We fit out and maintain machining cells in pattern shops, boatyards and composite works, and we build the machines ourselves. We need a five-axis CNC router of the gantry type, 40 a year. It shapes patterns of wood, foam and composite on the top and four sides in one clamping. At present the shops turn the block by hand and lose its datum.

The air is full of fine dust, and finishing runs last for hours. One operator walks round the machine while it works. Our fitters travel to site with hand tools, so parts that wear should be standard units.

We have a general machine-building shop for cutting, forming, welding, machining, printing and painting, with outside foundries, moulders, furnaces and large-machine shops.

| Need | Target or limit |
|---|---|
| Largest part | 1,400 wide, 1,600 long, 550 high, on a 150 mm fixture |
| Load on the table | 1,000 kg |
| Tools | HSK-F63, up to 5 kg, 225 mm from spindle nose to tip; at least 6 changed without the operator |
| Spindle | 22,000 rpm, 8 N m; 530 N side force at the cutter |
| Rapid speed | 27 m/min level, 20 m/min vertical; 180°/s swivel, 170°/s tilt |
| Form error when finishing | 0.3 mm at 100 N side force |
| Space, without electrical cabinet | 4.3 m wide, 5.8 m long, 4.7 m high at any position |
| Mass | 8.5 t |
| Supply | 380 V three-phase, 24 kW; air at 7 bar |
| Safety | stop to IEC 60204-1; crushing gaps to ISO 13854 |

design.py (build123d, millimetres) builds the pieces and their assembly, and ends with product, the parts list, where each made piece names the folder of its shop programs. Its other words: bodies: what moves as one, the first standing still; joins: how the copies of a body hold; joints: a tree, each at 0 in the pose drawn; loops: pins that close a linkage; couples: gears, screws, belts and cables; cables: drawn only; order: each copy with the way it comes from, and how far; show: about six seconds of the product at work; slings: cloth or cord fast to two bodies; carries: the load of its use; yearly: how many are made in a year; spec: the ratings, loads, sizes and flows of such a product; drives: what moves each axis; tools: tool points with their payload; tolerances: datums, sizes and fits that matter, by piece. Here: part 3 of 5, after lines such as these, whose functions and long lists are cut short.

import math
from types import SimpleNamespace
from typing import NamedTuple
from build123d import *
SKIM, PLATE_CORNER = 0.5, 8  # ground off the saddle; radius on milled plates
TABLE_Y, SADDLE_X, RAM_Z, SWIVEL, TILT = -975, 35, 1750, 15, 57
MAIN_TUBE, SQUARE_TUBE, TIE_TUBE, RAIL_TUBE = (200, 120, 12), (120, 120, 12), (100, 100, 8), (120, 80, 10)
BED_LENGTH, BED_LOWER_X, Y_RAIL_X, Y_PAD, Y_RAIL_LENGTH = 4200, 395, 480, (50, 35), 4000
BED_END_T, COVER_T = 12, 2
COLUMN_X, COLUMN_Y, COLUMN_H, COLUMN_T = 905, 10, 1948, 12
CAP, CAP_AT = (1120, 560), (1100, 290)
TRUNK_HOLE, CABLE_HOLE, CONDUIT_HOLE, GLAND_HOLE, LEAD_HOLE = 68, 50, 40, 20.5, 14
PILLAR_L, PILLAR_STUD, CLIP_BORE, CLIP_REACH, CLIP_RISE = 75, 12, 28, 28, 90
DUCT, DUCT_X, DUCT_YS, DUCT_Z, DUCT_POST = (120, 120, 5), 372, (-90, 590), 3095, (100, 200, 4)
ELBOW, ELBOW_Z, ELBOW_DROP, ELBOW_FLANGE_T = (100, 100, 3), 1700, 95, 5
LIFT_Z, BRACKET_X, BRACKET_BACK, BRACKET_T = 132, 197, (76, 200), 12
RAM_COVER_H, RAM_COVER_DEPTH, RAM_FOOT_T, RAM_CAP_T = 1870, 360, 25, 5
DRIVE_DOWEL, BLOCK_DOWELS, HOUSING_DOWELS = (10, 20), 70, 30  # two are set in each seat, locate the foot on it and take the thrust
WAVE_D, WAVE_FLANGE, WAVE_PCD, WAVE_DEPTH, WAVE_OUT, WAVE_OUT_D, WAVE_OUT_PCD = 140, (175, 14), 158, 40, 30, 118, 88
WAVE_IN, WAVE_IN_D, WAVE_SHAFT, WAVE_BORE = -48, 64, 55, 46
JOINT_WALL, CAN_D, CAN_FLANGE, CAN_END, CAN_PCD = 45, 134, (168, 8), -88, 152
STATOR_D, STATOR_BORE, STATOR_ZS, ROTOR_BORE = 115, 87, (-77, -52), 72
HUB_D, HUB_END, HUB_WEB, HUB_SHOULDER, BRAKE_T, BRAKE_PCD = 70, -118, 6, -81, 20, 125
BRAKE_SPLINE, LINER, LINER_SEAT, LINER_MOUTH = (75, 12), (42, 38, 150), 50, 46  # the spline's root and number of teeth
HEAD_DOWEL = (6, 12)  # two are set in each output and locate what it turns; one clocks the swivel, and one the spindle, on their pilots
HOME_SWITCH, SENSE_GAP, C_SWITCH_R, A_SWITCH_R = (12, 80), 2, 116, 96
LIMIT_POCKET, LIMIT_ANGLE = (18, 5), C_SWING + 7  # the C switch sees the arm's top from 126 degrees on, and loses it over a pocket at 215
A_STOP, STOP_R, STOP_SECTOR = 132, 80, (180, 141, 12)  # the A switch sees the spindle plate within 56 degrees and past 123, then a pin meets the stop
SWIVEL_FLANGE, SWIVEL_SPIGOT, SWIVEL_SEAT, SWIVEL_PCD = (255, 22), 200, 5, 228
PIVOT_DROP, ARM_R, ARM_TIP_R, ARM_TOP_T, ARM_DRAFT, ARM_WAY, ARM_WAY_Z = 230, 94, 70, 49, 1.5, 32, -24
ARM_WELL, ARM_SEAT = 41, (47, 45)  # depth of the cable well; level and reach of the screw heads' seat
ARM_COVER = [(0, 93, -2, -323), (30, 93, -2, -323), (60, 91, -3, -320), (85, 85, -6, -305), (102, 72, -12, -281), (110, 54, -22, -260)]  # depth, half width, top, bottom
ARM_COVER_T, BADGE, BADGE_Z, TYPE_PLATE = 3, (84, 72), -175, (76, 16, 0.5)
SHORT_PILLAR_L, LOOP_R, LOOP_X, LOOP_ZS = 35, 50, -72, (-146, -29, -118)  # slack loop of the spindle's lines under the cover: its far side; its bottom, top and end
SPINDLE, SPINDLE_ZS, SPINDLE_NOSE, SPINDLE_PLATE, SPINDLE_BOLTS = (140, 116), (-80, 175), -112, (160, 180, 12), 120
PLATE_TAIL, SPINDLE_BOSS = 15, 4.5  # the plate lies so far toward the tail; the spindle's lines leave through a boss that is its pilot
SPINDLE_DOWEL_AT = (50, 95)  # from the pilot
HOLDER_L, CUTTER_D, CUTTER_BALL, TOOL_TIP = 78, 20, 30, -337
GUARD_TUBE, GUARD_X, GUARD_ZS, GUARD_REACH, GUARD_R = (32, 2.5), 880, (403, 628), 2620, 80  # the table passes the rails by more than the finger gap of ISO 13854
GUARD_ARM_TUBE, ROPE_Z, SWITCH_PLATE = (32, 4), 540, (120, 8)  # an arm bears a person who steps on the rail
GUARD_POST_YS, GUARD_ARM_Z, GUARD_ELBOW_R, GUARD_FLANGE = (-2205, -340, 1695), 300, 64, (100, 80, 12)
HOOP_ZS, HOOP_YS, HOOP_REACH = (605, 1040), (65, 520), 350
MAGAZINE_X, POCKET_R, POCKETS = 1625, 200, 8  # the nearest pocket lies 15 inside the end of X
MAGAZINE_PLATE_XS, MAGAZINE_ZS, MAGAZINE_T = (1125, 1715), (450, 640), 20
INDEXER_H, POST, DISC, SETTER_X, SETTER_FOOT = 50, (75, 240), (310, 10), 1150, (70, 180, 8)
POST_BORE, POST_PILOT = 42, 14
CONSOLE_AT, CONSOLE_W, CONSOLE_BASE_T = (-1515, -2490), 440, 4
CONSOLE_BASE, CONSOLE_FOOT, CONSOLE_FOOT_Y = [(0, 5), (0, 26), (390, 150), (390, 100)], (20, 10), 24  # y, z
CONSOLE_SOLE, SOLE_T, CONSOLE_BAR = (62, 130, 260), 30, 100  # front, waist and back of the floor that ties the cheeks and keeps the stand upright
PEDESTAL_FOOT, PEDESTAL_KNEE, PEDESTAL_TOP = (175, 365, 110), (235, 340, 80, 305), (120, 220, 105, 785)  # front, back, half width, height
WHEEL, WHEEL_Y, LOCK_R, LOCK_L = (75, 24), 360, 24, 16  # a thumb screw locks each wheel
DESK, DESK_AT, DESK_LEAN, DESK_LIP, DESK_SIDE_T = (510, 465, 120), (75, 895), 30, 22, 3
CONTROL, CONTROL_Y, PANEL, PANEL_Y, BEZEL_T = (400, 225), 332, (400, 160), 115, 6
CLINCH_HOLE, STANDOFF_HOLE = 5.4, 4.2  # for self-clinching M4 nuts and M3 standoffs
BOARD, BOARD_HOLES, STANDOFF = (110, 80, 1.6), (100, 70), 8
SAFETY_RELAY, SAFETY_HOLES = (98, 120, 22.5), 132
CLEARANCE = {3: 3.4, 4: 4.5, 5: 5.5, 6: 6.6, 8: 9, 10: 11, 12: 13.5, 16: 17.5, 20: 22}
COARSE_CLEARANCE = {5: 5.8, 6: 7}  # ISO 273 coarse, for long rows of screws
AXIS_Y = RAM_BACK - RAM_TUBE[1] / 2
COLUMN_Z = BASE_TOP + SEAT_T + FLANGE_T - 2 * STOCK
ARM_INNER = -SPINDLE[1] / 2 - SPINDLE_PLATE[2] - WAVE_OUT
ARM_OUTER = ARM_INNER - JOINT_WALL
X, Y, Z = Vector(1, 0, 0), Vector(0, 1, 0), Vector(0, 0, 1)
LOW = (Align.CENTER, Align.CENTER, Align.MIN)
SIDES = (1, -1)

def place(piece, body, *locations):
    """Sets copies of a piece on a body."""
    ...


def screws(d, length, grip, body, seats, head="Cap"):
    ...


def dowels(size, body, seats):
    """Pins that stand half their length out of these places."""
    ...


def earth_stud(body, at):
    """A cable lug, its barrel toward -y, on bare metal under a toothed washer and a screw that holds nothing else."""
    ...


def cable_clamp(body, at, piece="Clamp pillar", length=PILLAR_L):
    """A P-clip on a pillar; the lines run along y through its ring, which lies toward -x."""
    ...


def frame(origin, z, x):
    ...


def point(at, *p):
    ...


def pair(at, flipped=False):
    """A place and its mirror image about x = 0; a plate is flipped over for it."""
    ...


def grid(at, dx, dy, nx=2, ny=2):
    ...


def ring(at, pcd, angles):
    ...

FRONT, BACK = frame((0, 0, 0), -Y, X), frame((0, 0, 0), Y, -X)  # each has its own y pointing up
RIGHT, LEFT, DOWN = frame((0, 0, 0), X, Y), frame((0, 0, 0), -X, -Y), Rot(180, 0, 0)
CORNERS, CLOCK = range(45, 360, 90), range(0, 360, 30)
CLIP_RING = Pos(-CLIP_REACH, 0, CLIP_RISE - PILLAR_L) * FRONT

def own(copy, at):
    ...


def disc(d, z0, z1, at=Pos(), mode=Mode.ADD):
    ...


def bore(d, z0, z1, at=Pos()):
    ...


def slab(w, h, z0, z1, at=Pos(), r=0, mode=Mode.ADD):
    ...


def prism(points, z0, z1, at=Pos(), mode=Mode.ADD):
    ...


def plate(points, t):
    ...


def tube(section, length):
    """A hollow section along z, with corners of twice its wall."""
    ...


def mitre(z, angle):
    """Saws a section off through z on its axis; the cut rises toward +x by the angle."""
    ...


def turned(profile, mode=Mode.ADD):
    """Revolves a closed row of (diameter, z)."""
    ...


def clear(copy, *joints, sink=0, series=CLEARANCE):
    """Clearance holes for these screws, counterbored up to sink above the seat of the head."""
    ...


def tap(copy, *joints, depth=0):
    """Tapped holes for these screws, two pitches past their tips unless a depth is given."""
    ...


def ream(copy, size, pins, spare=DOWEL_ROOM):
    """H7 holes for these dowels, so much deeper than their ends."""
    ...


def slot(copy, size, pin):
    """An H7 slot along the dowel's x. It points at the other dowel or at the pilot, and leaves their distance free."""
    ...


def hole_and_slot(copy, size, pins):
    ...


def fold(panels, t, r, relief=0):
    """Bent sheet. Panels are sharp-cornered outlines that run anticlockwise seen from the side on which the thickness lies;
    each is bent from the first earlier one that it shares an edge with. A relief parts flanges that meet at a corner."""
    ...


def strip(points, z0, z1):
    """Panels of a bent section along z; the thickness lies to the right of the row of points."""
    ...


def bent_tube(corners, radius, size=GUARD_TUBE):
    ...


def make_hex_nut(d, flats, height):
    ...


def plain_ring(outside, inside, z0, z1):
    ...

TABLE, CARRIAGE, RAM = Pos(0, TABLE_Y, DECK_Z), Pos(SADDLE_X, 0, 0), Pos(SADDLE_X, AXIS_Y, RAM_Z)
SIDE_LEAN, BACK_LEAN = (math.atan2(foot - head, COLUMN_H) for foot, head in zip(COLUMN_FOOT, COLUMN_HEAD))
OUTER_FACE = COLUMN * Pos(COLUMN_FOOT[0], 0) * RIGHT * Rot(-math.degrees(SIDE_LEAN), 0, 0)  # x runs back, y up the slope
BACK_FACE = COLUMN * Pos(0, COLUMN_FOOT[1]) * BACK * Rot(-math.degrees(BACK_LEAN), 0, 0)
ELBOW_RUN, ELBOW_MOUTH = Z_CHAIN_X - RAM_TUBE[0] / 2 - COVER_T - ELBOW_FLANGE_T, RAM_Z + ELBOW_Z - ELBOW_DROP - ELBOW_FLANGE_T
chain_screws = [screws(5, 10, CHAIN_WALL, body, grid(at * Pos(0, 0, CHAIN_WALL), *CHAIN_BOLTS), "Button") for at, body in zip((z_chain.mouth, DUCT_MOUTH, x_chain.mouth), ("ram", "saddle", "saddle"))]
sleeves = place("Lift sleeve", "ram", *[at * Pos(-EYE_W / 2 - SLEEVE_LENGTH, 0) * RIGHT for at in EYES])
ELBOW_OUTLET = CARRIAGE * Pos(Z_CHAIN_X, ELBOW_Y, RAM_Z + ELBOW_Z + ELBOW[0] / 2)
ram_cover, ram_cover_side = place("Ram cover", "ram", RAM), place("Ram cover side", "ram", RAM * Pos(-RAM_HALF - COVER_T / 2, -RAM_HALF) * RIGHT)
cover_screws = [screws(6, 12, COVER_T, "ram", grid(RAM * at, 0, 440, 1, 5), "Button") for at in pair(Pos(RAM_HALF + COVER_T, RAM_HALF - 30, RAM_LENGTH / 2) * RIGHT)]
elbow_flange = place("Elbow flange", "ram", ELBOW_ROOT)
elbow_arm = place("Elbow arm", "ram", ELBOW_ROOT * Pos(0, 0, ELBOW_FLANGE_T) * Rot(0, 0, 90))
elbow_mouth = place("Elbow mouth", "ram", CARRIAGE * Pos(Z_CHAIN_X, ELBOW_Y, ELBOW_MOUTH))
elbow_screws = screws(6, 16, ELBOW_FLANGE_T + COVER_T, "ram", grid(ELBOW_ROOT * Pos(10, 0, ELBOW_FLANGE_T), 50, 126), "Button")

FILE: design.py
def make_ram_cover_side():
    with BuildPart() as piece:
        plate([(0, 0), (RAM_COVER_DEPTH, 0), (RAM_COVER_DEPTH, RAM_COVER_H), (0, RAM_COVER_H)], COVER_T)
        clear(ram_cover_side[0], cover_screws[1], series=COARSE_CLEARANCE)
        bore(CABLE_HOLE, -5, 5, own(ram_cover_side[0], sleeves[1].at))
    return piece.part


def make_elbow_flange():
    with BuildPart() as piece:
        slab(ELBOW[0], 150, 0, ELBOW_FLANGE_T, r=5)
        bore(TRUNK_HOLE, 0, ELBOW_FLANGE_T)
        clear(elbow_flange[0], elbow_screws)
    return piece.part


def elbow_tube(length):
    with BuildPart() as piece:
        tube(ELBOW, 4 * length)
        mitre(0, 0)
        mitre(length, 45)
    return piece.part


def make_elbow_arm():
    with BuildPart() as piece:
        add(elbow_tube(ELBOW_RUN))
        bore(CABLE_HOLE, -ELBOW[2], 0, own(elbow_arm[0], ELBOW_OUTLET))
    return piece.part


def make_elbow_drop():
    return elbow_tube(ELBOW_DROP)


def make_elbow_mouth():
    with BuildPart() as piece:
        slab(ELBOW[0], ELBOW[1], 0, ELBOW_FLANGE_T, r=2 * ELBOW[2])
        bore(TRUNK_HOLE, 0, ELBOW_FLANGE_T)
        tap(elbow_mouth[0], chain_screws[0])
    return piece.part


def grommet(hole, inside, length):
    with BuildPart() as piece:
        turned([(inside, -length), (hole - 2, -length), (hole + 0.5, 3 - length), (hole + 0.5, 0), (hole + 7, 0), (hole + 7, 2), (inside + 3, 2), (inside, 0)])
    return piece.part


def make_grommet():
    return grommet(CABLE_HOLE, 45, 20)


def make_trunk_grommet():
    return grommet(TRUNK_HOLE, 64, 20)


def make_short_grommet():
    return grommet(TRUNK_HOLE, 64, DUCT[2])


def make_conduit_grommet():
    return grommet(CONDUIT_HOLE, 35, 6)


def make_lead_grommet():
    return grommet(LEAD_HOLE, 7, 14)


def make_cable_gland():
    with BuildPart() as piece:
        turned([(8.2, -9), (20, -9), (20, 0), (27, 0), (27, 6), (22, 6), (22, 10), (26, 10), (26, 22), (16, 30), (8.2, 30)])
    return piece.part


# ---------------------------------------------------------------- head
SWIVEL_AT = RAM * Pos(0, 0, SWIVEL_SEAT) * DOWN
ARM = RAM * Pos(0, 0, SWIVEL_SEAT - WAVE_OUT) * Rot(0, 0, SWIVEL)
TILT_AT = ARM * Pos(0, ARM_INNER, -PIVOT_DROP) * BACK
PIVOT = ARM * Pos(0, 0, -PIVOT_DROP) * Rot(0, TILT, 0)  # the tool points down its z
BRAKE_BACK, READER_R = CAN_END - BRAKE_T, 51
STOP_BOLTS = (240, 270, 300)

def head_joint(axis, at, turn, fixed, moving, taken=()):
    """Reducer, motor, brake and encoder of a rotary axis."""
    rotor, joint = f"{axis} rotor", SimpleNamespace(at=at, axis=axis, fixed=fixed, out=at * Rot(0, 0, turn))
    joint.reducer = place("Wave housing", fixed, at) + place("Wave output", moving, joint.out) + place("Wave generator", rotor, at)
    joint.reducer_screws = screws(6, 25, WAVE_FLANGE[1], fixed, ring(at * Pos(0, 0, WAVE_FLANGE[1]), WAVE_PCD, [a for a in CLOCK if a not in taken]))
    joint.dowel = dowels(HEAD_DOWEL, moving, ring(joint.out * Pos(0, 0, WAVE_OUT), WAVE_OUT_PCD, (15, 195)))
    joint.hub, joint.magnets = place("Rotor hub", rotor, at), place("Motor rotor", rotor, at)
    joint.hub_screws = screws(4, 10, HUB_WEB, rotor, ring(at * Pos(0, 0, WAVE_IN - HUB_WEB) * DOWN, WAVE_SHAFT, CLOCK[::2]))
    joint.can, joint.stator = place("Motor can", fixed, at), place("Motor stator", fixed, at) + place("Motor windings", fixed, at)
    joint.can_screws = screws(5, 20, CAN_FLANGE[1], fixed, ring(at * Pos(0, 0, -JOINT_WALL - CAN_FLANGE[1]) * DOWN, CAN_PCD, range(15, 360, 60)))
    joint.brake = place("Brake", fixed, at) + place("Brake disc", rotor, at) + place("Brake hub", rotor, at)
    joint.brake_screws = screws(4, 30, BRAKE_T, fixed, ring(at * Pos(0, 0, BRAKE_BACK) * DOWN, BRAKE_PCD, CORNERS))
    joint.ring, joint.reader = place("Encoder ring", rotor, at), place("Encoder reader", fixed, at * Pos(READER_R, 0, BRAKE_BACK) * DOWN)
    joint.reader_screws = screws(3, 16, 10, fixed, grid(joint.reader[0].at * Pos(0, 0, 10), 0, 26, 1, 2))
    joint.liner = place("Cable liner", moving, joint.out * Pos(0, 0, WAVE_OUT + 7 - LINER[2]))
    return joint


c_joint, a_joint = head_joint("C", SWIVEL_AT, -SWIVEL, "ram", "arm"), head_joint("A", TILT_AT, TILT, "arm", "spindle", STOP_BOLTS)
swivel_flange, arm = place("Swivel flange", "ram", SWIVEL_AT), place("Head arm", "arm", ARM)
swivel_screws = screws(10, 25, 11, "ram", ring(SWIVEL_AT * Pos(0, 0, SWIVEL_SEAT + 11), SWIVEL_PCD, [a + 22.5 for a in range(0, 360, 45)]))
swivel_dowel = dowels(HEAD_DOWEL, "ram", ring(SWIVEL_AT * Pos(0, 0, SWIVEL_SEAT), SWIVEL_PCD, [0]))
type_plate = place("Type plate", "ram", RAM * Pos(0, 0, 1 - SWIVEL_FLANGE[1] / 2))
home_switches = [place("Home switch", joint.fixed, joint.at * Pos(0, r, WAVE_OUT - SENSE_GAP) * DOWN)[0] for joint, r in ((c_joint, -C_SWITCH_R), (a_joint, A_SWITCH_R))]
home_nuts = place("Switch nut", "ram", SWIVEL_AT * Pos(0, -C_SWITCH_R, SWIVEL_SEAT) * DOWN) + place("Switch nut", "arm", TILT_AT * Pos(0, A_SWITCH_R, -JOINT_WALL) * DOWN)
tilt_stop = place("Tilt stop", "arm", TILT_AT * Pos(0, 0, WAVE_FLANGE[1]))
tilt_stop_screws = screws(6, 30, WAVE_FLANGE[1] + 6, "arm", ring(tilt_stop[0].at * Pos(0, 0, 6), WAVE_PCD, STOP_BOLTS))
arm_screws = screws(6, 55, ARM_SEAT[0], "arm", ring(ARM * Pos(0, 0, -ARM_SEAT[0]) * DOWN, WAVE_OUT_PCD, [a for a in CLOCK if a != 90]))  # the cable way takes the twelfth place
arm_cover = place("Arm cover", "arm", ARM * Pos(0, ARM_OUTER) * FRONT)
COVER_BOSSES = [(s * x, z) for s in SIDES for x, z in ((70, -26), (74, -150))]
arm_cover_screws = screws(5, 80, 70, "arm", [arm_cover[0].at * Pos(x, z, 70) for x, z in COVER_BOSSES])
arm_earth = earth_stud("arm", arm_cover[0].at * Pos(48, -124) * Rot(0, 0, 180))
arm_clamp = cable_clamp("arm", arm_cover[0].at * Pos(CLIP_REACH, -75) * Rot(0, 0, 180), "Short pillar", SHORT_PILLAR_L)  # it holds the spindle's lines ahead of their slack loop, and is closed with the tool pointing down
spindle_plate = place("Spindle plate", "spindle", a_joint.out * Pos(0, 0, WAVE_OUT))
plate_screws = screws(6, 12, 5, "spindle", ring(spindle_plate[0].at * Pos(0, 0, 5), WAVE_OUT_PCD, CLOCK))
stop_pin = place("Stop pin", "spindle", spindle_plate[0].at * Pos(0, STOP_R, SPINDLE_PLATE[2] - 1) * DOWN)
spindle_dowel = dowels(HEAD_DOWEL, "spindle", [spindle_plate[0].at * frame((*SPINDLE_DOWEL_AT, SPINDLE_PLATE[2]), Z, (*SPINDLE_DOWEL_AT, 0))])
spindle_screws = screws(8, 120, 109, "spindle", grid(spindle_plate[0].at * Pos(0, 0, SPINDLE_PLATE[2] + 109), SPINDLE_BOLTS, SPINDLE_BOLTS))
spindle = [place(f"Spindle {part}", "spindle", PIVOT)[0] for part in ("housing", "nose", "stator", "front bearings", "rear bearing", "piston")]
spindle_rotor = [place(f"Spindle {part}", "shaft", PIVOT)[0] for part in ("shaft", "drawbar", "springs")]
holder, cutter = place("Tool holder", "shaft", PIVOT * Pos(0, 0, SPINDLE_NOSE)), place("Cutter", "shaft", PIVOT * Pos(0, 0, TOOL_TIP))


def make_wave_housing():
    with BuildPart() as piece:
        disc(WAVE_D - 0.03, -WAVE_DEPTH, WAVE_OUT - 1)
        chamfer(piece.edges().filter_by(GeomType.CIRCLE), 0.8)
        disc(WAVE_FLANGE[0], 0, WAVE_FLANGE[1])
        bore(CLEARANCE[6], 0, WAVE_FLANGE[1], ring(Pos(), WAVE_PCD, CLOCK))
        bore(WAVE_OUT_D + 0.9, 2, WAVE_OUT)  # the output turns in here, on its crossed rollers
        bore(WAVE_SHAFT + 0.9, -WAVE_DEPTH, 2)
    return piece.part


def make_wave_output():
    with BuildPart() as piece:
        disc(WAVE_OUT_D, 2.3, WAVE_OUT)
        chamfer(piece.edges().filter_by(GeomType.CIRCLE), 0.5)
        bore(6, WAVE_OUT - 9, WAVE_OUT, ring(Pos(), WAVE_OUT_PCD, CLOCK))
        bore(WAVE_SHAFT + 0.9, 0, WAVE_OUT)
        ream(c_joint.reducer[1], HEAD_DOWEL, c_joint.dowel)  # reamed to order
    return piece.part


def make_wave_generator():
    with BuildPart() as piece:
        turned([(WAVE_BORE, WAVE_IN), (WAVE_IN_D - 0.03, WAVE_IN), (WAVE_IN_D - 0.03, -WAVE_DEPTH - 0.4), (WAVE_SHAFT, -WAVE_DEPTH - 0.4), (WAVE_SHAFT, WAVE_OUT + 1), (WAVE_BORE, WAVE_OUT + 1)])
        bore(4, WAVE_IN, WAVE_IN + 5, ring(Pos(), WAVE_SHAFT, CLOCK[::2]))
    return piece.part


def hub_profile():
    """Centred on the wave generator; the brake's hub is shrunk on up to the shoulder, and the magnets and the encoder ring are bonded."""
    mouth, seat, tight, tail = WAVE_IN + 4, ROTOR_BORE - 0.04, HUB_D + 0.08, HUB_D - 0.04
    return [(WAVE_IN_D, HUB_END), (tail - 1, HUB_END), (tail, HUB_END + 0.5), (tail, BRAKE_BACK - 1), (tight, BRAKE_BACK), (tight, HUB_SHOULDER), (seat - 0.6, HUB_SHOULDER), (seat, HUB_SHOULDER + 0.3),
            (seat, STATOR_ZS[1]), (78, STATOR_ZS[1]), (78, mouth), (WAVE_IN_D + 1, mouth), (WAVE_IN_D, mouth - 0.5),
            (WAVE_IN_D, WAVE_IN), (WAVE_BORE, WAVE_IN), (WAVE_BORE, WAVE_IN - HUB_WEB), (WAVE_IN_D, WAVE_IN - HUB_WEB)]


def make_rotor_hub():
    with BuildPart() as piece:
        turned(hub_profile())
        clear(c_joint.hub[0], c_joint.hub_screws)
    return piece.part


def can_profile():
    spigot, flange = WAVE_D - 0.05, -JOINT_WALL - CAN_FLANGE[1]
    return [(STATOR_D + 1, CAN_END), (CAN_D, CAN_END), (CAN_D, flange), (CAN_FLANGE[0], flange), (CAN_FLANGE[0], -JOINT_WALL), (spigot, -JOINT_WALL), (spigot, 3.5 - JOINT_WALL), (spigot - 1, 4 - JOINT_WALL),
            (STATOR_D - 4, 4 - JOINT_WALL), (STATOR_D - 4, STATOR_ZS[1]), (STATOR_D, STATOR_ZS[1]), (STATOR_D, CAN_END + 0.5)]


def make_motor_can():
    can = c_joint.can[0]
    with BuildPart() as piece:
        turned(can_profile())
        clear(can, c_joint.can_screws)
        tap(can, c_joint.brake_screws)
        bore(9.5, 0, CAN_D, Pos(0, 0, CAN_END + 6.5) * BACK)  # the motor's cable
    return piece.part


def make_motor_stator():
    with BuildPart() as piece:
        add(plain_ring(STATOR_D - 0.05, STATOR_BORE, *STATOR_ZS))
        bore(7, *STATOR_ZS, ring(Pos(), 99, range(0, 360, 15)))
    return piece.part


def make_motor_windings():
    low, high = STATOR_ZS
    with BuildPart() as piece:
        disc(7, low, high, ring(Pos(), 99, range(0, 360, 15)))
        add([plain_ring(109, 89, z, z + 6.5) for z in (low - 6.5, high)])
    return piece.part


def make_motor_rotor():
    return plain_ring(STATOR_BORE - 1.2, ROTOR_BORE, *STATOR_ZS)


def make_brake():
    with BuildPart() as piece:
        turned([(80, BRAKE_BACK), (CAN_D, BRAKE_BACK), (CAN_D, CAN_END), (80, CAN_END), (80, CAN_END - 2.9), (112, CAN_END - 2.9), (112, CAN_END - 7.1), (80, CAN_END - 7.1)])
        clear(c_joint.brake[0], c_joint.brake_screws)
        tap(c_joint.brake[0], c_joint.reader_screws)
    return piece.part


def brake_spline(play, mode):
    root, teeth = BRAKE_SPLINE
    disc(root + play, BRAKE_BACK - 1, HUB_SHOULDER, mode=mode)
    slab(3 + play, 8 + play, BRAKE_BACK - 1, HUB_SHOULDER, ring(Pos(), root, range(0, 360, 360 // teeth)), mode=mode)


def make_brake_disc():  # it floats on the spline, so that the armature presses it on the counter plate
    with BuildPart() as piece:
        disc(110, CAN_END - 7, CAN_END - 3)
        brake_spline(0.06, Mode.SUBTRACT)
    return piece.part


def make_brake_hub():
    with BuildPart() as piece:
        brake_spline(0, Mode.ADD)
        bore(HUB_D, HUB_END, HUB_SHOULDER)
    return piece.part


def make_encoder_ring():
    return plain_ring(81.5, HUB_D, HUB_END + 1, BRAKE_BACK - 1)


def make_encoder_reader():
    with BuildPart() as piece:
        slab(20, 35, 0, 10, r=2)
        clear(c_joint.reader[0], c_joint.reader_screws)
    return piece.part


def liner_profile():
    """Both mouths are flared, so that the lines meet no edge."""
    (outside, inside, length), collar = LINER, LINER_SEAT - 0.04
    return [(outside - 2, 0), (outside - 0.6, 0), (outside, 0.3), (outside, length - 5), (collar, length - 5), (collar, length - 0.5), (collar - 1, length), (LINER_MOUTH, length), (inside + 2, length - 3), (inside, length - 7), (inside, 3)]


def make_cable_liner():
    with BuildPart() as piece:
        turned(liner_profile())
    return piece.part


def make_home_switch():
    with BuildPart() as piece:
        disc(HOME_SWITCH[0], 0, HOME_SWITCH[1])
        chamfer(piece.edges().filter_by(GeomType.CIRCLE), 0.6)
    return piece.part


def make_tilt_stop():
    outside, inside, t = STOP_SECTOR
    half = outside * math.tan(math.radians(180 - A_STOP) - math.asin(DRIVE_DOWEL[0] / 2 / STOP_R))
    with BuildPart() as piece:
        add(plain_ring(outside, inside, 0, t))
        prism([(0, 0), (-half, -outside), (half, -outside)], 0, t, mode=Mode.INTERSECT)
        fillet(piece.edges().filter_by(Axis.Z), 1)
        clear(tilt_stop[0], tilt_stop_screws, sink=t)
    return piece.part


def make_type_plate():
    (w, h, t), d = TYPE_PLATE, SWIVEL_FLANGE[0]
    with BuildPart() as piece:
        add(plain_ring(d + 2 * t, d, -h / 2, h / 2))
        slab(w, h, 0, d, FRONT, mode=Mode.INTERSECT)
    return piece.part


def output_seat(out):
    """Relief for a reducer's wave generator, and seat of the liner, as (diameter, z)."""
    return [(d, out * z) for d, z in ((0, 0), (WAVE_SHAFT + 3, 0), (WAVE_SHAFT + 3, 2), (LINER_SEAT + 1, 2), (LINER_SEAT, 2.5), (LINER_SEAT, 7), (LINER_MOUTH, 7))]


def swivel_profile():
    rim, recess, spigot = SWIVEL_SEAT + SWIVEL_FLANGE[1], WAVE_FLANGE[0] + 5, SWIVEL_SPIGOT - 0.1
    return [(WAVE_D + 2, -JOINT_WALL), (spigot - 2, -JOINT_WALL), (spigot, 1 - JOINT_WALL), (spigot, SWIVEL_SEAT), (SWIVEL_FLANGE[0], SWIVEL_SEAT), (SWIVEL_FLANGE[0], rim - 2), (SWIVEL_FLANGE[0] - 4, rim),
            (recess, rim), (recess, 0), (WAVE_D + 2, 0), (WAVE_D, -1), (WAVE_D, 1 - JOINT_WALL)]  # 140 H7 for a size 40 strain wave unit


def make_swivel_flange():
    with BuildPart() as piece:
        turned(swivel_profile())
        clear(swivel_flange[0], swivel_screws, sink=SWIVEL_FLANGE[1])
        tap(swivel_flange[0], c_joint.reducer_screws, c_joint.can_screws)
        ream(swivel_flange[0], HEAD_DOWEL, swivel_dowel, spare=SWIVEL_FLANGE[1])
        bore(HOME_SWITCH[0], 0, HOME_SWITCH[1], own(swivel_flange[0], home_switches[0].at))  # M12 x 1
    return piece.part


def arm_casting(stock=0):
    """The arm leaves the sand along y; stock lies on its top, its outer face and the reducer's seat."""
    draft = math.tan(math.radians(ARM_DRAFT))
    outer, web, tip = ARM_OUTER - stock, ARM_INNER - 8, ARM_TIP_R + 5
    with BuildPart() as piece:
        for y in (outer, tip):
            r = ARM_R - (y - ARM_OUTER) * draft
            with BuildSketch(Plane.XZ.offset(-y)):
                with BuildLine():
                    Polyline((r, -PIVOT_DROP), (r, 20), (-r, 20), (-r, -PIVOT_DROP))
                    CenterArc((0, -PIVOT_DROP), r, 180, 180)
                make_face()
        loft(ruled=True)
        with BuildSketch(Plane.YZ) as side:
            root = -ARM_TOP_T - (tip - web) * draft
            Polygon((outer, -2 * PIVOT_DROP), (web, -2 * PIVOT_DROP), (web, root), (tip, -ARM_TOP_T), (tip, stock / 2), (outer, 1.95 * stock), align=None)
            fillet(side.vertices().sort_by_distance((web, root, 0))[0], 20)
        extrude(amount=2 * ARM_R, both=True, mode=Mode.INTERSECT)
        with BuildSketch():
            with BuildLine():
                nose = CenterArc((0, 0), ARM_TIP_R, 15, 150)
                flank = (nose @ 0).X + ((nose @ 0).Y - outer) * math.tan(math.radians(15))
                Polyline(nose @ 1, (-flank, outer), (flank, outer), nose @ 0)
            make_face()
        extrude(amount=2 * PIVOT_DROP, both=True, mode=Mode.INTERSECT)
        with Locations(Pos(0, web, -PIVOT_DROP) * BACK):
            Cone(ARM_R - 4, ARM_R - 4 - (8 + stock) / 4, 8 + stock, align=LOW)
        fillet([e for e in piece.edges().filter_by(GeomType.CIRCLE) if abs(e.radius - ARM_R + 4) < 0.01], 3)
    return piece.part


def make_head_arm():
    with BuildPart() as piece:
        add(arm_casting())
        bore(WAVE_D, -JOINT_WALL, 0, own(arm[0], TILT_AT))  # 140 H7 for a size 40 strain wave unit
        chamfer([e for e in piece.edges().filter_by(GeomType.CIRCLE) if abs(e.radius - WAVE_D / 2) < 0.01 and e.arc_center.Z < -ARM_R], 1)
        turned(output_seat(-1) + [(LINER_MOUTH, -ARM_WELL), (0, -ARM_WELL)], Mode.SUBTRACT)
        hole_and_slot(arm[0], HEAD_DOWEL, c_joint.dowel)
        bore(LIMIT_POCKET[0], -LIMIT_POCKET[1], 0, ring(Pos(), 2 * C_SWITCH_R, [90 + s * LIMIT_ANGLE for s in SIDES]))
        bore(HOME_SWITCH[0], 0, HOME_SWITCH[1], own(arm[0], home_switches[1].at))  # M12 x 1
        bore(ARM_WAY, 0, -ARM_OUTER, Pos(0, 0, ARM_WAY_Z) * FRONT)
        slab(2 * ARM_R, 2 * ARM_R, -ARM_SEAT[0] - 15, -ARM_SEAT[0], Pos(0, ARM_R - ARM_SEAT[1]), mode=Mode.SUBTRACT)
        clear(arm[0], arm_screws)
        tap(arm[0], a_joint.reducer_screws, tilt_stop_screws, a_joint.can_screws, arm_cover_screws, arm_earth.screw)
        bore(6, -PILLAR_STUD - 2, 0, own(arm[0], arm_clamp.at))
    return piece.part


def cover_body(wall):
    with BuildPart() as piece:
        for k, (depth, half, top, bottom) in enumerate(ARM_COVER):
            sunk = wall * (k / (len(ARM_COVER) - 1)) ** 2 if k else wall
            with BuildSketch(Plane.XY.offset(depth - sunk)) as section:
                with Locations((0, (top + bottom) / 2)):
                    Rectangle(2 * (half - wall), top - bottom - 2 * wall)
                fillet(section.vertices().group_by(Axis.Y)[0], 0.94 * half - wall)
                fillet(section.vertices().group_by(Axis.Y)[-1], 16 - wall)
        loft()
    return piece.part


def make_arm_cover():
    with BuildPart() as room:
        add(cover_body(ARM_COVER_T))
        for x, z in COVER_BOSSES:  # screw bosses, webbed to the wall
            slab(46, 16, -5, 120, Pos(x + math.copysign(15, x), z), r=7.5, mode=Mode.SUBTRACT)
    with BuildPart() as piece:
        add(cover_body(0))
        add(room.part, mode=Mode.SUBTRACT)
        slab(*BADGE, ARM_COVER[-1][0] - 0.8, 120, Pos(0, BADGE_Z), r=5, mode=Mode.SUBTRACT)  # recess of the rating plate
        clear(arm_cover[0], arm_cover_screws, sink=50)
    return piece.part


def make_spindle_plate():
    w, h, top = SPINDLE_PLATE
    with BuildPart() as piece:
        slab(w, h, 0, top, Pos(0, PLATE_TAIL), r=PLATE_CORNER)
        turned(output_seat(1) + [(LINER_MOUTH, top - 0.5), (LINER_MOUTH + 1, top), (0, top)], Mode.SUBTRACT)
        clear(spindle_plate[0], plate_screws, sink=10)
        tap(spindle_plate[0], spindle_screws)
        hole_and_slot(spindle_plate[0], HEAD_DOWEL, a_joint.dowel)
        slot(spindle_plate[0], HEAD_DOWEL, spindle_dowel[0])
        ream(spindle_plate[0], DRIVE_DOWEL, stop_pin)
    return piece.part


def make_spindle_housing():  # the water jacket and the air way lie inside it
    low, high = SPINDLE_ZS
    with BuildPart() as piece:
        slab(*SPINDLE, low, high + 5)
        disc(2 * high, -SPINDLE[1], SPINDLE[1], FRONT, Mode.INTERSECT)  # the tail is round, to swing under the arm
        fillet([e for e in piece.edges() if e.center().Z > high - 20 and e.geom_type == GeomType.CIRCLE], 14)
        for s in SIDES:
            slab(4, 5, low + 35, high - 130, grid(Pos(s * SPINDLE[0] / 2, 0), 0, 22, 1, 4), mode=Mode.SUBTRACT)
        turned([(0, low), (76, low), (76, -35), (100, -35), (100, 95), (62, 95), (62, 125), (70, 125), (70, 155), (0, 155)], Mode.SUBTRACT)
        disc(LINER_MOUTH - 0.02, SPINDLE[1] / 2, SPINDLE[1] / 2 + SPINDLE_BOSS, FRONT)
        clear(spindle[0], spindle_screws, sink=10)
        ream(spindle[0], HEAD_DOWEL, spindle_dowel)
    return piece.part


def make_spindle_nose():
    low, tip = SPINDLE_ZS[0], SPINDLE_NOSE + 4
    with BuildPart() as piece:
        turned([(46, tip), (84, tip), (100, tip + 10), (100, low), (76, low), (76, -60), (68, -60), (68, tip + 6), (46, tip + 6)])
    return piece.part


def make_spindle_shaft():  # HSK-F63 socket to DIN 69893
    with BuildPart() as piece:
        turned([(38, SPINDLE_NOSE), (63, SPINDLE_NOSE), (63, SPINDLE_NOSE + 3.5), (45, SPINDLE_NOSE + 3.5), (45, -25), (56, -25), (56, 85), (35, 85), (35, 120), (29, 120), (29, 0), (12.1, 0), (12.1, SPINDLE_NOSE + 58), (28, SPINDLE_NOSE + 58), (28, SPINDLE_NOSE + 28), (35.2, SPINDLE_NOSE + 28)])
    return piece.part


def make_spindle_drawbar():
    with BuildPart() as piece:  # with the gripper, spread inside the holder's shank
        fingers = [(0, 52), (23, 52), (23, 6), (25, 6), (27.4, 12), (27.4, 17), (26, 18), (26, 56), (12, 56)]
        turned([(d, SPINDLE_NOSE + z) for d, z in fingers] + [(12, 100), (28, 100), (28, 128), (0, 128)])
        slab(8, 2, SPINDLE_NOSE, SPINDLE_NOSE + 50, ring(Pos(), 26, CLOCK[::2]), mode=Mode.SUBTRACT)
    return piece.part


def make_tool_holder():  # HSK-F63 to DIN 69893: flange 63, taper 38 at 1 in 10
    with BuildPart() as piece:
        turned([(0, 2), (27.4, 2), (27.4, 17), (26, 18), (26, 25), (35.5, 25), (38, 0), (63, 0), (63, -14), (55, -16), (55, -20), (63, -22), (63, -26), (42, -26), (28, -HOLDER_L), (CUTTER_D, -HOLDER_L), (CUTTER_D, 45 - HOLDER_L), (0, 45 - HOLDER_L)])
    return piece.part


def make_cutter():  # without its flutes
    with BuildPart() as piece:
        with Locations((0, 0, CUTTER_BALL / 2)):
            Sphere(CUTTER_BALL / 2)
        disc(CUTTER_D, CUTTER_BALL / 2, SPINDLE_NOSE - HOLDER_L + 45 - TOOL_TIP)
    return piece.part


# ---------------------------------------------------------------- guard rails and trip rope
GUARD_MID, GUARD_SPAN, BED_SIDE = sum(GUARD_ZS) / 2, GUARD_ZS[1] - GUARD_ZS[0], BED_LOWER_X + MAIN_TUBE[0] / 2
EYE_SHANK = 40  # through both walls of the rail
COPE = 9  # a post ends this far short of the axis of the rail that it is coped to
GUARD_ARM = [(0, 0, 0), (GUARD_X - BED_SIDE - GUARD_FLANGE[2], 0, 0), (GUARD_X - BED_SIDE - GUARD_FLANGE[2], GUARD_ZS[0] - COPE - GUARD_ARM_Z, 0)]
HAIRPIN = [(0, -GUARD_SPAN / 2, 0), (GUARD_REACH, -GUARD_SPAN / 2, 0), (GUARD_REACH, GUARD_SPAN / 2, 0), (0, GUARD_SPAN / 2, 0)]
hairpins = [place("Guard hairpin", "frame", *[frame((s * GUARD_X, AXIS_Y, GUARD_MID), t * X, t * Y) for t in SIDES]) for s in SIDES]
guard_posts = [place("Guard post", "frame", *[Pos(s * GUARD_X, y, GUARD_MID) for y in GUARD_POST_YS]) for s in SIDES]
guard_arms = [place("Guard arm", "frame", *[frame((s * (BED_SIDE + GUARD_FLANGE[2]), y, GUARD_ARM_Z), -s * Y, s * X) for y in GUARD_POST_YS]) for s in SIDES]
guard_flanges = [place("Guard flange", "frame", *[frame((s * BED_SIDE, y, GUARD_ARM_Z + 15), s * X, s * Y) for y in GUARD_POST_YS]) for s in SIDES]
guard_screws = [screws(8, 25, GUARD_FLANGE[2], "frame", [seat for flange in row for seat in grid(flange.at * Pos(0, 15, GUARD_FLANGE[2]), 70, 0, 2, 1)]) for row in guard_flanges]
EYE_YS = (AXIS_Y - GUARD_REACH, *GUARD_POST_YS, AXIS_Y + GUARD_REACH)
rope_eyes = [place("Rope eye", "frame", *[frame((s * (GUARD_X - GUARD_TUBE[0] / 2), y, ROPE_Z), -s * X, s * Z) for y in EYE_YS]) for s in SIDES]
rope_eye_nuts = [place("Lock nut", "frame", *[eye.at * Pos(0, 0, -GUARD_TUBE[0]) * DOWN for eye in row]) for row in rope_eyes]
switch_plate = place("Switch plate", "frame", frame((-GUARD_X, EYE_YS[-1] - GUARD_R - SWITCH_PLATE[0] / 2, GUARD_MID), -X, Y))
rope_switch = place("Rope switch", "frame", switch_plate[0].at * Pos(0, GUARD_MID - ROPE_Z, SWITCH_PLATE[1] / 2))  # it is reset from outside the rail, behind the table's path
rope_switch_screws = screws(5, 12, 4, "frame", grid(rope_switch[0].at * Pos(0, 0, 4), 0, 64, 1, 2), "Button")


def make_guard_hairpin():
    with BuildPart() as piece:
        bent_tube(HAIRPIN, GUARD_R)
        bore(CLEARANCE[6], -GUARD_TUBE[0], GUARD_TUBE[0], Pos(GUARD_REACH, ROPE_Z - GUARD_MID))
    return piece.part


def make_guard_post():
    d, wall = GUARD_TUBE
    with BuildPart() as piece:
        add(plain_ring(d, d - 2 * wall, COPE - GUARD_SPAN / 2, GUARD_SPAN / 2 - COPE))
        bore(d, -d, d, [Pos(0, 0, s * GUARD_SPAN / 2) * FRONT for s in SIDES])
        bore(CLEARANCE[6], -d, d, Pos(0, 0, ROPE_Z - GUARD_MID) * RIGHT)
    return piece.part


def make_guard_arm():
    d = GUARD_TUBE[0]
    with BuildPart() as piece:
        bent_tube(GUARD_ARM, GUARD_ELBOW_R, GUARD_ARM_TUBE)
        bore(d, -d, d, Pos(GUARD_ARM[-1]) * Pos(0, COPE))
    return piece.part


def make_guard_flange():
    with BuildPart() as piece:
        slab(GUARD_FLANGE[0], GUARD_FLANGE[1], 0, GUARD_FLANGE[2], r=6)
        clear(guard_flanges[0][0], guard_screws[0])
    return piece.part


def make_switch_plate():
    with BuildPart() as piece:
        Box(SWITCH_PLATE[0], GUARD_SPAN - GUARD_TUBE[0], SWITCH_PLATE[1])
        tap(switch_plate[0], rope_switch_screws)
    return piece.part


def make_rope_eye():
    with BuildPart() as piece:
        turned([(0, -EYE_SHANK), (6, -EYE_SHANK), (6, 0), (20, 0), (14, 6), (0, 6)])
        with Locations(Pos(0, 0, 20) * FRONT):
            Torus(14, 4)
    return piece.part


def make_rope_switch():
    with BuildPart() as piece:
        slab(100, 80, 0, 4, r=6)
        slab(100, 48, 4, 55, r=6)
        disc(12, 50, 70, Pos(0, 0, 35) * LEFT)  # the rope's plunger
        clear(rope_switch[0], rope_switch_screws)
    return piece.part


# ---------------------------------------------------------------- magazine, tool setter and services on the right column
MAGAZINE_FRONT, SHELF_TOP = COLUMN_Y - MAGAZINE_T, MAGAZINE_ZS[1] + BRACKET_T
MAGAZINE_REACH = MAGAZINE_FRONT - AXIS_Y
CAROUSEL = Pos(MAGAZINE_X, AXIS_Y, SHELF_TOP)
magazine_plate = place("Magazine plate", "frame", Pos(sum(MAGAZINE_PLATE_XS) / 2, COLUMN_Y - MAGAZINE_T / 2, sum(MAGAZINE_ZS) / 2) * FRONT)
magazine_screws = screws(12, 35, MAGAZINE_T, "frame", grid(Pos(1275, MAGAZINE_FRONT, sum(MAGAZINE_ZS) / 2) * FRONT, 94, 134))
magazine_shelf = place("Magazine shelf", "frame", CAROUSEL * Pos(0, 0, -BRACKET_T))
magazine_ribs = place("Magazine rib", "frame", *[frame((x, MAGAZINE_FRONT - t, MAGAZINE_ZS[1]), X, -Y) for x, t in ((MAGAZINE_X + 66, 0), (SETTER_X, SETTER_FOOT[2]))])
setter_foot = place("Setter foot", "frame", Pos(SETTER_X + (SETTER_FOOT[0] - BRACKET_T) / 2, MAGAZINE_FRONT, MAGAZINE_ZS[1] - SETTER_FOOT[1] / 2) * FRONT)
setter_foot_screws = screws(6, 20, SETTER_FOOT[2], "frame", grid(setter_foot[0].at * Pos(10, -5, SETTER_FOOT[2]), 26, 60, 2, 3))
setter_pad = place("Setter pad", "frame", Pos(SETTER_X, AXIS_Y, MAGAZINE_ZS[1]))
setter = place("Tool setter", "frame", Pos(SETTER_X, AXIS_Y, SHELF_TOP))
setter_screws = screws(5, 16, 6, "frame", grid(setter[0].at * Pos(0, 0, 6), 42, 0, 2, 1), "Button")
indexer = place("Indexer gearbox", "frame", CAROUSEL) + place("Indexer motor", "frame", CAROUSEL) + place("Indexer output", "carousel", CAROUSEL)
indexer_screws = screws(6, 20, 10, "frame", ring(CAROUSEL * Pos(0, 0, 10), 124, CORNERS))
magazine_post = place("Magazine post", "carousel", CAROUSEL * Pos(0, 0, INDEXER_H))
magazine_disc = place("Magazine disc", "carousel", magazine_post[0].at * Pos(0, 0, POST[1]))
post_screws = screws(6, 45, 36, "carousel", ring(magazine_post[0].at * Pos(0, 0, 36), 28, CORNERS))
disc_screws = screws(6, 20, DISC[1], "carousel", ring(magazine_disc[0].at * Pos(0, 0, DISC[1]), 60, CORNERS))
forks = place("Tool fork", "carousel", *ring(magazine_disc[0].at * Pos(0, 0, DISC[1]), 2 * POCKET_R, range(0, 360, 360 // POCKETS)))
fork_screws = screws(6, 20, 12, "carousel", [seat for fork in forks for seat in grid(fork.at * Pos(-62, 0, 12), 0, 30, 1, 2)])

HOOP_FLANGE = (50, 100, 8)
HOOP_FEET = [[OUTER_FACE * Pos(y - COLUMN_Y, z - COLUMN_Z) for y in HOOP_YS] for z in HOOP_ZS]
HOOP = [(0, 0, 0), (HOOP_REACH, 0, 0), (HOOP_REACH, HOOP_YS[1] - HOOP_YS[0], 0), (0, HOOP_YS[1] - HOOP_YS[0], 0)]
hoop_flanges = [place("Hoop flange", "frame", *row) for row in HOOP_FEET]
hoops = place("Guard hoop", "frame", *[Pos(point(row[0], 0, 0, HOOP_FLANGE[2])) * Pos(GUARD_TUBE[0] / 2 * math.tan(SIDE_LEAN), 0) for row in HOOP_FEET])
hoop_screws = screws(8, 16, HOOP_FLANGE[2], "frame", [seat for row in HOOP_FEET for at in row for seat in grid(at * Pos(0, 0, HOOP_FLANGE[2]), 0, 72, 1, 2)])
SERVICES = {"Junction box": (270, 745, 220, 70), "Valve block": (560, 640, 60, 190), "Air unit": (590, 180, 70, 130), "Oiler": (470, 165, 90, 70)}  # place on the wall, width, height
services = {name: place(name, "frame", OUTER_FACE * Pos(x, y))[0] for name, (x, y, _, _) in SERVICES.items()}
service_screws = screws(5, 12, 4, "frame", [seat for name, copy in services.items() for seat in grid(copy.at * Pos(0, 0, 4), 0, SERVICES[name][3] + 16, 1, 2)], "Button")
connector_box = place("Connector box", "frame", BACK_FACE * Pos(COLUMN_X - CAP_AT[0], 260))
column_earth = earth_stud("frame", connector_box[0].at * Pos(0, 180))
connector_screws = screws(6, 16, 4, "frame", grid(connector_box[0].at * Pos(0, 0, 4), 260, 150), "Button")
BULKHEAD, SOCKET_GRID = (100, 50), (44, 52, 5, 3)
bulkhead = place("Fluid bulkhead", "frame", connector_box[0].at * Pos(-215, -185))  # below and beside the sockets, which a leak can't reach
bulkhead_screws = screws(6, 16, 4, "frame", grid(bulkhead[0].at * Pos(0, 0, 4), BULKHEAD[0] + 20, BULKHEAD[0] - 20), "Button")


def make_magazine_plate():
    half, high = (MAGAZINE_PLATE_XS[1] - MAGAZINE_PLATE_XS[0]) / 2, (MAGAZINE_ZS[1] - MAGAZINE_ZS[0]) / 2
    with BuildPart() as piece:
        plate([(-half, -high), (half - 70, -high), (half, 70 - high), (half, high), (-half, high)], MAGAZINE_T)
        clear(magazine_plate[0], magazine_screws)
        tap(magazine_plate[0], setter_foot_screws, depth=MAGAZINE_T)
    return piece.part


def make_magazine_shelf():
    with BuildPart() as piece:
        prism([(-75, -65), (75, -65), (75, COLUMN_Y - AXIS_Y), (-75, COLUMN_Y - AXIS_Y)], 0, BRACKET_T)
        bore(86, 0, BRACKET_T)
        tap(magazine_shelf[0], indexer_screws)
    return piece.part


def make_magazine_rib():
    with BuildPart() as piece:
        plate([(0, 0), (MAGAZINE_REACH + 30, 0), (MAGAZINE_REACH + 30, 30), (120, 180), (0, 180)], BRACKET_T)
    return piece.part


def make_setter_foot():
    with BuildPart() as piece:
        slab(SETTER_FOOT[0], SETTER_FOOT[1], 0, SETTER_FOOT[2])
        clear(setter_foot[0], setter_foot_screws)
    return piece.part


def make_setter_pad():
    with BuildPart() as piece:
        slab(64, 60, 0, BRACKET_T, r=6)
        tap(setter_pad[0], setter_screws, depth=BRACKET_T)
    return piece.part


def make_tool_setter():
    with BuildPart() as piece:
        slab(56, 32, 0, 6, r=6)
        turned([(0, 6), (28, 6), (28, 38), (22, 40), (22, 52), (0, 52)])
        clear(setter[0], setter_screws)
    return piece.part


def make_indexer_gearbox():
    with BuildPart() as piece:
        turned([(0, -150), (84, -150), (84, -125), (76, -120), (76, -14), (85, -14), (85, INDEXER_H - 2), (60.1, INDEXER_H - 2), (60.1, 19.9), (0, 19.9)])
        slab(110, 110, 0, 10, r=8)
        clear(indexer[0], indexer_screws)
    return piece.part


def make_indexer_motor():
    with BuildPart() as piece:
        slab(60, 60, -250, -150, r=8)
    return piece.part


def make_indexer_output():
    with BuildPart() as piece:
        turned([(0, 20), (60, 20), (60, INDEXER_H), (POST_PILOT - 0.03, INDEXER_H), (POST_PILOT - 0.03, INDEXER_H + 4.5), (POST_PILOT - 1, INDEXER_H + 5), (0, INDEXER_H + 5)])
        tap(indexer[2], post_screws)
    return piece.part


def post_profile():
    d, length = POST
    return [(POST_PILOT, 0), (d - 2, 0), (d, 1), (d, length), (48, length), (48, length + 5), (47, length + 5.5), (POST_BORE, length + 5.5), (POST_BORE, post_screws.grip), (POST_PILOT, post_screws.grip)]


def make_magazine_post():
    with BuildPart() as piece:
        turned(post_profile())
        clear(magazine_post[0], post_screws)
        tap(magazine_post[0], disc_screws)
    return piece.part


def make_magazine_disc():
    with BuildPart() as piece:
        add(plain_ring(DISC[0], 48.4, 0, DISC[1]))
        clear(magazine_disc[0], disc_screws)
        tap(magazine_disc[0], fork_screws)
    return piece.part


def make_tool_fork():  # its rib runs in the groove of an HSK-F63 flange, and each finger springs 2 aside
    with BuildPart() as piece:
        prism([(-75, -25), (-40, -25), (-20, -39), (16, -37), (16, 37), (-20, 39), (-40, 25), (-75, 25)], 0, 12)
        turned([(0, 0), (63.4, 0), (63.4, 2.1), (55, 4.2), (55, 7.8), (63.4, 9.9), (63.4, 12), (0, 12)], Mode.SUBTRACT)
        prism([(0, -20), (17, -29.5), (17, 29.5), (0, 20)], 0, 12, mode=Mode.SUBTRACT)  # lead-in
        clear(forks[0], fork_screws)
    return piece.part


def make_hoop_flange():
    with BuildPart() as piece:
        slab(HOOP_FLANGE[0], HOOP_FLANGE[1], 0, HOOP_FLANGE[2], r=6)
        clear(hoop_flanges[0][0], hoop_screws)
    return piece.part


def make_guard_hoop():
    with BuildPart() as piece:
        bent_tube(HOOP, GUARD_ELBOW_R)
    return piece.part


def wall_unit(name, depth):
    w, h = SERVICES[name][2:]
    slab(30, h + 30, 0, 4, r=4)
    slab(w, h, 0, depth, r=6)
    clear(services[name], service_screws)

def make_junction_box():
    with BuildPart() as piece:
        wall_unit("Junction box", 45)
    return piece.part


def make_valve_block():
    with BuildPart() as piece:
        wall_unit("Valve block", 25)
        slab(56, 28, 25, 60, grid(Pos(), 0, 44, 1, 4), r=3)
    return piece.part


def make_air_unit():
    with BuildPart() as piece:
        wall_unit("Air unit", 14)
        slab(60, 50, 14, 70, Pos(0, 25), r=5)
        disc(44, -64, 64, Pos(0, 0, 44) * BACK)  # filter bowl and regulator knob
        disc(40, 70, 85, Pos(0, 25))  # gauge
    return piece.part


def make_oiler():
    with BuildPart() as piece:
        wall_unit("Oiler", 70)
    return piece.part


def make_earth_lug():
    with BuildPart() as piece:
        slab(16, 30, 0, 2, Pos(0, -6), r=5)
        disc(9, 16, 36, Pos(0, 0, 5) * FRONT)
        bore(8.4, 0, 2)
    return piece.part


def make_clamp_pillar(length):
    with BuildPart() as piece:
        with BuildSketch():
            RegularPolygon(5, 6, major_radius=False)
        extrude(amount=length)
        disc(6, -PILLAR_STUD, 0)
        bore(6, length - PILLAR_STUD, length)
    return piece.part


def make_cable_clamp():
    with BuildPart() as piece:
        slab(CLIP_REACH + 8, 14, 0, 2, Pos(4 - CLIP_REACH / 2, 0))
        disc(CLIP_BORE + 4, -7, 7, CLIP_RING)
        bore(CLIP_BORE, -7, 7, CLIP_RING)
        bore(CLEARANCE[6], 0, 2)
    return piece.part


def make_lock_nut():
    return make_hex_nut(6, 10, 7)


def make_clinch_nut():
    with BuildPart() as piece:
        turned([(4, -0.9), (CLINCH_HOLE, -0.9), (CLINCH_HOLE, 0), (7.9, 0), (7.9, 2), (4, 2)])
    return piece.part


def make_toothed_washer():
    return plain_ring(15, 8.4, 0, 0.8)


def make_connector_box():
    with BuildPart() as piece:
        slab(280, 170, 0, 4, r=6)
        slab(230, 170, 4, 80, r=8)
        disc(26, 80, 110, grid(Pos(), *SOCKET_GRID))  # keyed M23 sockets: seven for motors with their brakes, six for encoders, two for signals
        clear(connector_box[0], connector_screws)
    return piece.part


def make_fluid_bulkhead():
    side, depth = BULKHEAD
    with BuildPart() as piece:
        slab(side + 40, side, 0, 4, r=6)
        slab(side, side, 4, depth, r=6)
        disc(24, depth, depth + 35, ring(Pos(), 56, range(90, 360, 120)))  # couplings for air, water in and water out
        clear(bulkhead[0], bulkhead_screws)
    return piece.part


# ---------------------------------------------------------------- console
CONSOLE = Pos(*CONSOLE_AT)
FACE = CONSOLE * Pos(0, *DESK_AT) * Rot(90 - DESK_LEAN, 0, 0)  # y runs up the face, z out of it
LID = FACE * Pos(0, DESK[1] / 2, -DESK[2])
PEDESTAL_CAP_T, LUG_T, CHEEK_T = 5, 8, 12
EDGE_RISE = (0.35, 0.5)  # the leaning back wall bears on the outer corners of its edges
(_, SLOPE_FOOT), (SLOPE_RUN, SLOPE_TOP) = CONSOLE_BASE[1:3]
SLOPE = (SLOPE_TOP - SLOPE_FOOT) / SLOPE_RUN

console_base = place("Console base", "frame", CONSOLE * RIGHT)
conduit_clamp = cable_clamp("frame", CONSOLE * Pos(CLIP_REACH, SLOPE_RUN - CONSOLE_BASE_T, 109) * FRONT)
conduit_clamp_nut = place("Lock nut", "frame", conduit_clamp.at * Pos(0, 0, -CONSOLE_BASE_T) * DOWN)
cheeks = place("Console cheek", "frame", *[CONSOLE * at for at in pair(Pos((CONSOLE_W - CHEEK_T) / 2, 0) * RIGHT, True)])
console_sole, console_bar = place("Console sole", "frame", CONSOLE * Pos(0, 0, CONSOLE_FOOT[1])), place("Console bar", "frame", CONSOLE * Pos(0, CONSOLE_SOLE[2] - CONSOLE_BAR / 2, CONSOLE_FOOT[1] + 1.5 * SOLE_T))
console_feet = place("Console foot", "frame", *grid(CONSOLE * Pos(0, CONSOLE_FOOT_Y, CONSOLE_FOOT[1]), CONSOLE_W - CHEEK_T, 0, 2, 1))
AXLES = [CONSOLE * at for at in pair(Pos(CONSOLE_W / 2 - CHEEK_T, WHEEL_Y, WHEEL[0] / 2) * LEFT)]
axles, wheels = place("Wheel axle", "frame", *AXLES), [place("Wheel", f"wheel {k}", at)[0] for k, at in enumerate(AXLES, 1)]
wheel_locks = place("Wheel lock", "frame", *[Pos(0, 0, LOCK_R) * at * Pos(0, 0, 2) * DOWN for at in AXLES])
pedestal = [place(f"Pedestal {wall}", "frame", CONSOLE)[0] for wall in ("front", "right", "back", "left")]
pedestal_cap = place("Pedestal cap", "frame", CONSOLE * Pos(0, sum(PEDESTAL_TOP[:2]) / 2, PEDESTAL_TOP[3]))
lugs = place("Desk lug", "frame", *[CONSOLE * at for at in pair(Pos(70, 0) * RIGHT, True)])
desk = place("Desk", "frame", FACE)
desk_sides = place("Desk side", "frame", *[FACE * at for at in pair(Pos((DESK[0] + DESK_SIDE_T) / 2, DESK[1] / 2, -DESK[2] / 2) * RIGHT, True)])
desk_lid = place("Desk lid", "frame", LID * Pos(0, 0, -COVER_T))
lid_screws = screws(4, 8, 2 * COVER_T, "frame", grid(desk_lid[0].at * DOWN, 220, DESK[1] - 28, 3, 2), "Button")
control = [place(f"Control {part}", "frame", FACE * Pos(0, CONTROL_Y))[0] for part in ("case", "screen", "keys")]
panel = [place(f"Panel {part}", "frame", FACE * Pos(0, PANEL_Y))[0] for part in ("case", "keys", "knobs")]
bezel_screws = screws(4, 12, BEZEL_T + COVER_T, "frame", [seat for unit, (w, h) in ((control, CONTROL), (panel, PANEL)) for seat in grid(unit[0].at * Pos(0, 0, BEZEL_T), w - 14, h - 14)], "Button")
clinch_nuts = place("Clinch nut", "frame", *[screw.at * Pos(0, 0, -joint.grip) * DOWN for joint in (bezel_screws, lid_screws) for screw in joint.copies])
stop_button = [place(f"Stop {part}", "frame", panel[0].at * Pos(-150, -32, BEZEL_T))[0] for part in ("collar", "button")]
start_button = place("Start button", "frame", panel[0].at * Pos(-155, 42, BEZEL_T))
button_nuts = place("Button nut", "frame", *[copy.at * Pos(0, 0, -BEZEL_T) * DOWN for copy in (stop_button[0], start_button[0])])
HANDLE_L = 240
handles = place("Handle", "frame", *[FACE * at for at in pair(Pos(DESK[0] / 2 + DESK_SIDE_T, 285, -DESK[2] / 2) * RIGHT)])
handle_screws = [screws(6, 12, DESK_SIDE_T, "frame", grid(copy.at * Pos(0, 0, -DESK_SIDE_T) * DOWN, HANDLE_L, 0, 2, 1), "Button") for copy in handles]
pendant = place("Handwheel pendant", "frame", FACE * Pos(DESK[0] / 2 + DESK_SIDE_T, 65, -DESK[2] / 2) * RIGHT)
BOARD_AT = LID * Pos(-40, -110, STANDOFF - COVER_T)
relay_board = place("Relay board", "frame", BOARD_AT)
safety_relay = place("Safety relay", "frame", BOARD_AT * Pos(160, 0))
BOARD_POSTS = grid(BOARD_AT, *BOARD_HOLES) + grid(safety_relay[0].at, 0, SAFETY_HOLES, 1, 2)
standoffs = place("Standoff", "frame", *[at * Pos(0, 0, -STANDOFF) for at in BOARD_POSTS])
board_screws = screws(3, 6, BOARD[2], "frame", [at * Pos(0, 0, BOARD[2]) for at in BOARD_POSTS])
DESK_INLETS = [FACE * Pos(x, 0, -80) * FRONT for x in (0, 200)]
conduit_grommet, desk_gland = place("Conduit grommet", "frame", DESK_INLETS[0]), place("Cable gland", "frame", DESK_INLETS[1])
desk_gland_nut = place("Gland nut", "frame", DESK_INLETS[1] * Pos(0, 0, -COVER_T) * DOWN)


def make_console_base():
    with BuildPart() as piece:
        fold(strip(CONSOLE_BASE, -CONSOLE_W / 2, CONSOLE_W / 2), CONSOLE_BASE_T, CONSOLE_BASE_T)
        y = sum(PEDESTAL_FOOT[:2]) / 2 + 30
        bore(90, -10, 10, frame((y, SLOPE_FOOT + SLOPE * y, 0), (-SLOPE, 1, 0), Z))  # cable way
        bore(CLEARANCE[6], -CONSOLE_BASE_T, 0, own(console_base[0], conduit_clamp.at))
    return piece.part


def make_console_cheek():
    front, back, under = 8, SLOPE_RUN - 8, SLOPE_FOOT - CONSOLE_BASE_T * math.hypot(1, SLOPE)
    with BuildPart() as piece:
        plate([(front, CONSOLE_FOOT[1]), (CONSOLE_SOLE[0], CONSOLE_FOOT[1]), (WHEEL_Y - 45, 45), (WHEEL_Y - 12, 22), (WHEEL_Y + 14, 22), (back, CONSOLE_BASE[3][1]), (back, under + SLOPE * back), (front, under + SLOPE * front)], CHEEK_T)
        bore(8, -CHEEK_T, CHEEK_T, Pos(WHEEL_Y, WHEEL[0] / 2))
        bore(6, -CHEEK_T, CHEEK_T, Pos(WHEEL_Y, WHEEL[0] / 2 + LOCK_R))
        bore(6, 0, 12, own(cheeks[0], console_feet[1].at))
    return piece.part


def make_console_sole():
    (front, waist, back), side = CONSOLE_SOLE, CONSOLE_W / 2 - CHEEK_T
    half = [(side, front), (side, waist), (back / 2, back)]
    with BuildPart() as piece:
        prism(half + [(-x, y) for x, y in half[::-1]], 0, SOLE_T)
    return piece.part


def make_console_bar():
    with BuildPart() as piece:
        Box(CONSOLE_W - 2 * CHEEK_T, CONSOLE_BAR, SOLE_T)
    return piece.part


def make_console_foot():
    d, h = CONSOLE_FOOT
    with BuildPart() as piece:
        turned([(0, -h), (d - 2, -h), (d, 0), (6, 0), (6, 10), (0, 10)])
    return piece.part


def make_wheel_lock():
    with BuildPart() as piece:
        disc(6, 0, LOCK_L)
        disc(24, LOCK_L, LOCK_L + 5)
    return piece.part


def make_wheel_axle():
    with BuildPart() as piece:
        turned([(0, -8), (8, -8), (8, 0), (10, 0), (10, 25), (16, 25), (16, 32), (0, 32)])
        with BuildSketch(Plane.XY.offset(32)):
            RegularPolygon(2.5, 6, major_radius=False)
        extrude(amount=-4, mode=Mode.SUBTRACT)
    return piece.part


def make_wheel():
    d, w = WHEEL
    with BuildPart() as piece:
        turned([(10.2, 0.3), (24, 0.3), (24, 2), (d - 6, 2), (d, 5), (d, w - 4), (d - 6, w - 1), (24, w - 1), (24, w + 0.7), (10.2, w + 0.7)])
    return piece.part


def pedestal_wall(k):
    """One of the four walls, bent at the knee; they meet corner to corner."""
    front, back, half, knee_z = PEDESTAL_KNEE

    def level(sizes, front_z, back_z):
        return [(half + (sizes[2] - half) * (z - knee_z) / (front_z - knee_z), y, z) for y, z in zip(sizes, (front_z, back_z))]
    foot_zs, top_z = [SLOPE_FOOT + SLOPE * y for y in PEDESTAL_FOOT[:2]], PEDESTAL_TOP[3]
    levels = [level(PEDESTAL_FOOT, foot_zs[0], foot_zs[1] + EDGE_RISE[0]), [(half, front, knee_z), (half, back, knee_z)], level(PEDESTAL_TOP, top_z, top_z - EDGE_RISE[1])]
    rings = [[(-front[0], *front[1:]), front, back, (-back[0], *back[1:])] for front, back in levels]
    with BuildPart() as piece:
        fold([[low[k], low[(k + 1) % 4], high[(k + 1) % 4], high[k]] for low, high in zip(rings, rings[1:])], COVER_T, COVER_T)
    return piece.part


def make_pedestal_front():
    return pedestal_wall(0)


def make_pedestal_right():
    return pedestal_wall(1)


def make_pedestal_back():
    return pedestal_wall(2)


def make_pedestal_left():
    return pedestal_wall(3)


def make_pedestal_cap():
    front, back, half, _ = PEDESTAL_TOP
    with BuildPart() as piece:
        slab(2 * half + 6, back - front + 6, 0, PEDESTAL_CAP_T, r=3)
        bore(70, 0, PEDESTAL_CAP_T)
    return piece.part


def make_desk_lug():
    low = PEDESTAL_TOP[3] + PEDESTAL_CAP_T
    under = [point(CONSOLE.inverse() * FACE, 0, 0, -depth) for depth in (DESK[2] - 8, 45)]
    with BuildPart() as piece:
        plate([(PEDESTAL_TOP[0] + 10, low), (PEDESTAL_TOP[1] - 15, low), *[(p.Y, p.Z) for p in under]], LUG_T)
    return piece.part


def make_desk():
    w, h, d = DESK
    section = [(DESK_LIP, -d), (0, -d), (0, 0), (h, 0), (h, -d), (h - DESK_LIP, -d)]
    with BuildPart() as piece:
        fold([[point(RIGHT, *p) for p in wall] for wall in strip(section, -w / 2, w / 2)], COVER_T, COVER_T)
        for (wide, high), y in ((CONTROL, CONTROL_Y), (PANEL, PANEL_Y)):
            slab(wide - 28, high - 28, -5, 5, Pos(0, y), r=4, mode=Mode.SUBTRACT)
        for size, at in zip((CONDUIT_HOLE, GLAND_HOLE), DESK_INLETS):
            bore(size, -5, 5, own(desk[0], at))
        bore(CLINCH_HOLE, -COVER_T, 0, [own(desk[0], nut.at) for nut in clinch_nuts])
    return piece.part
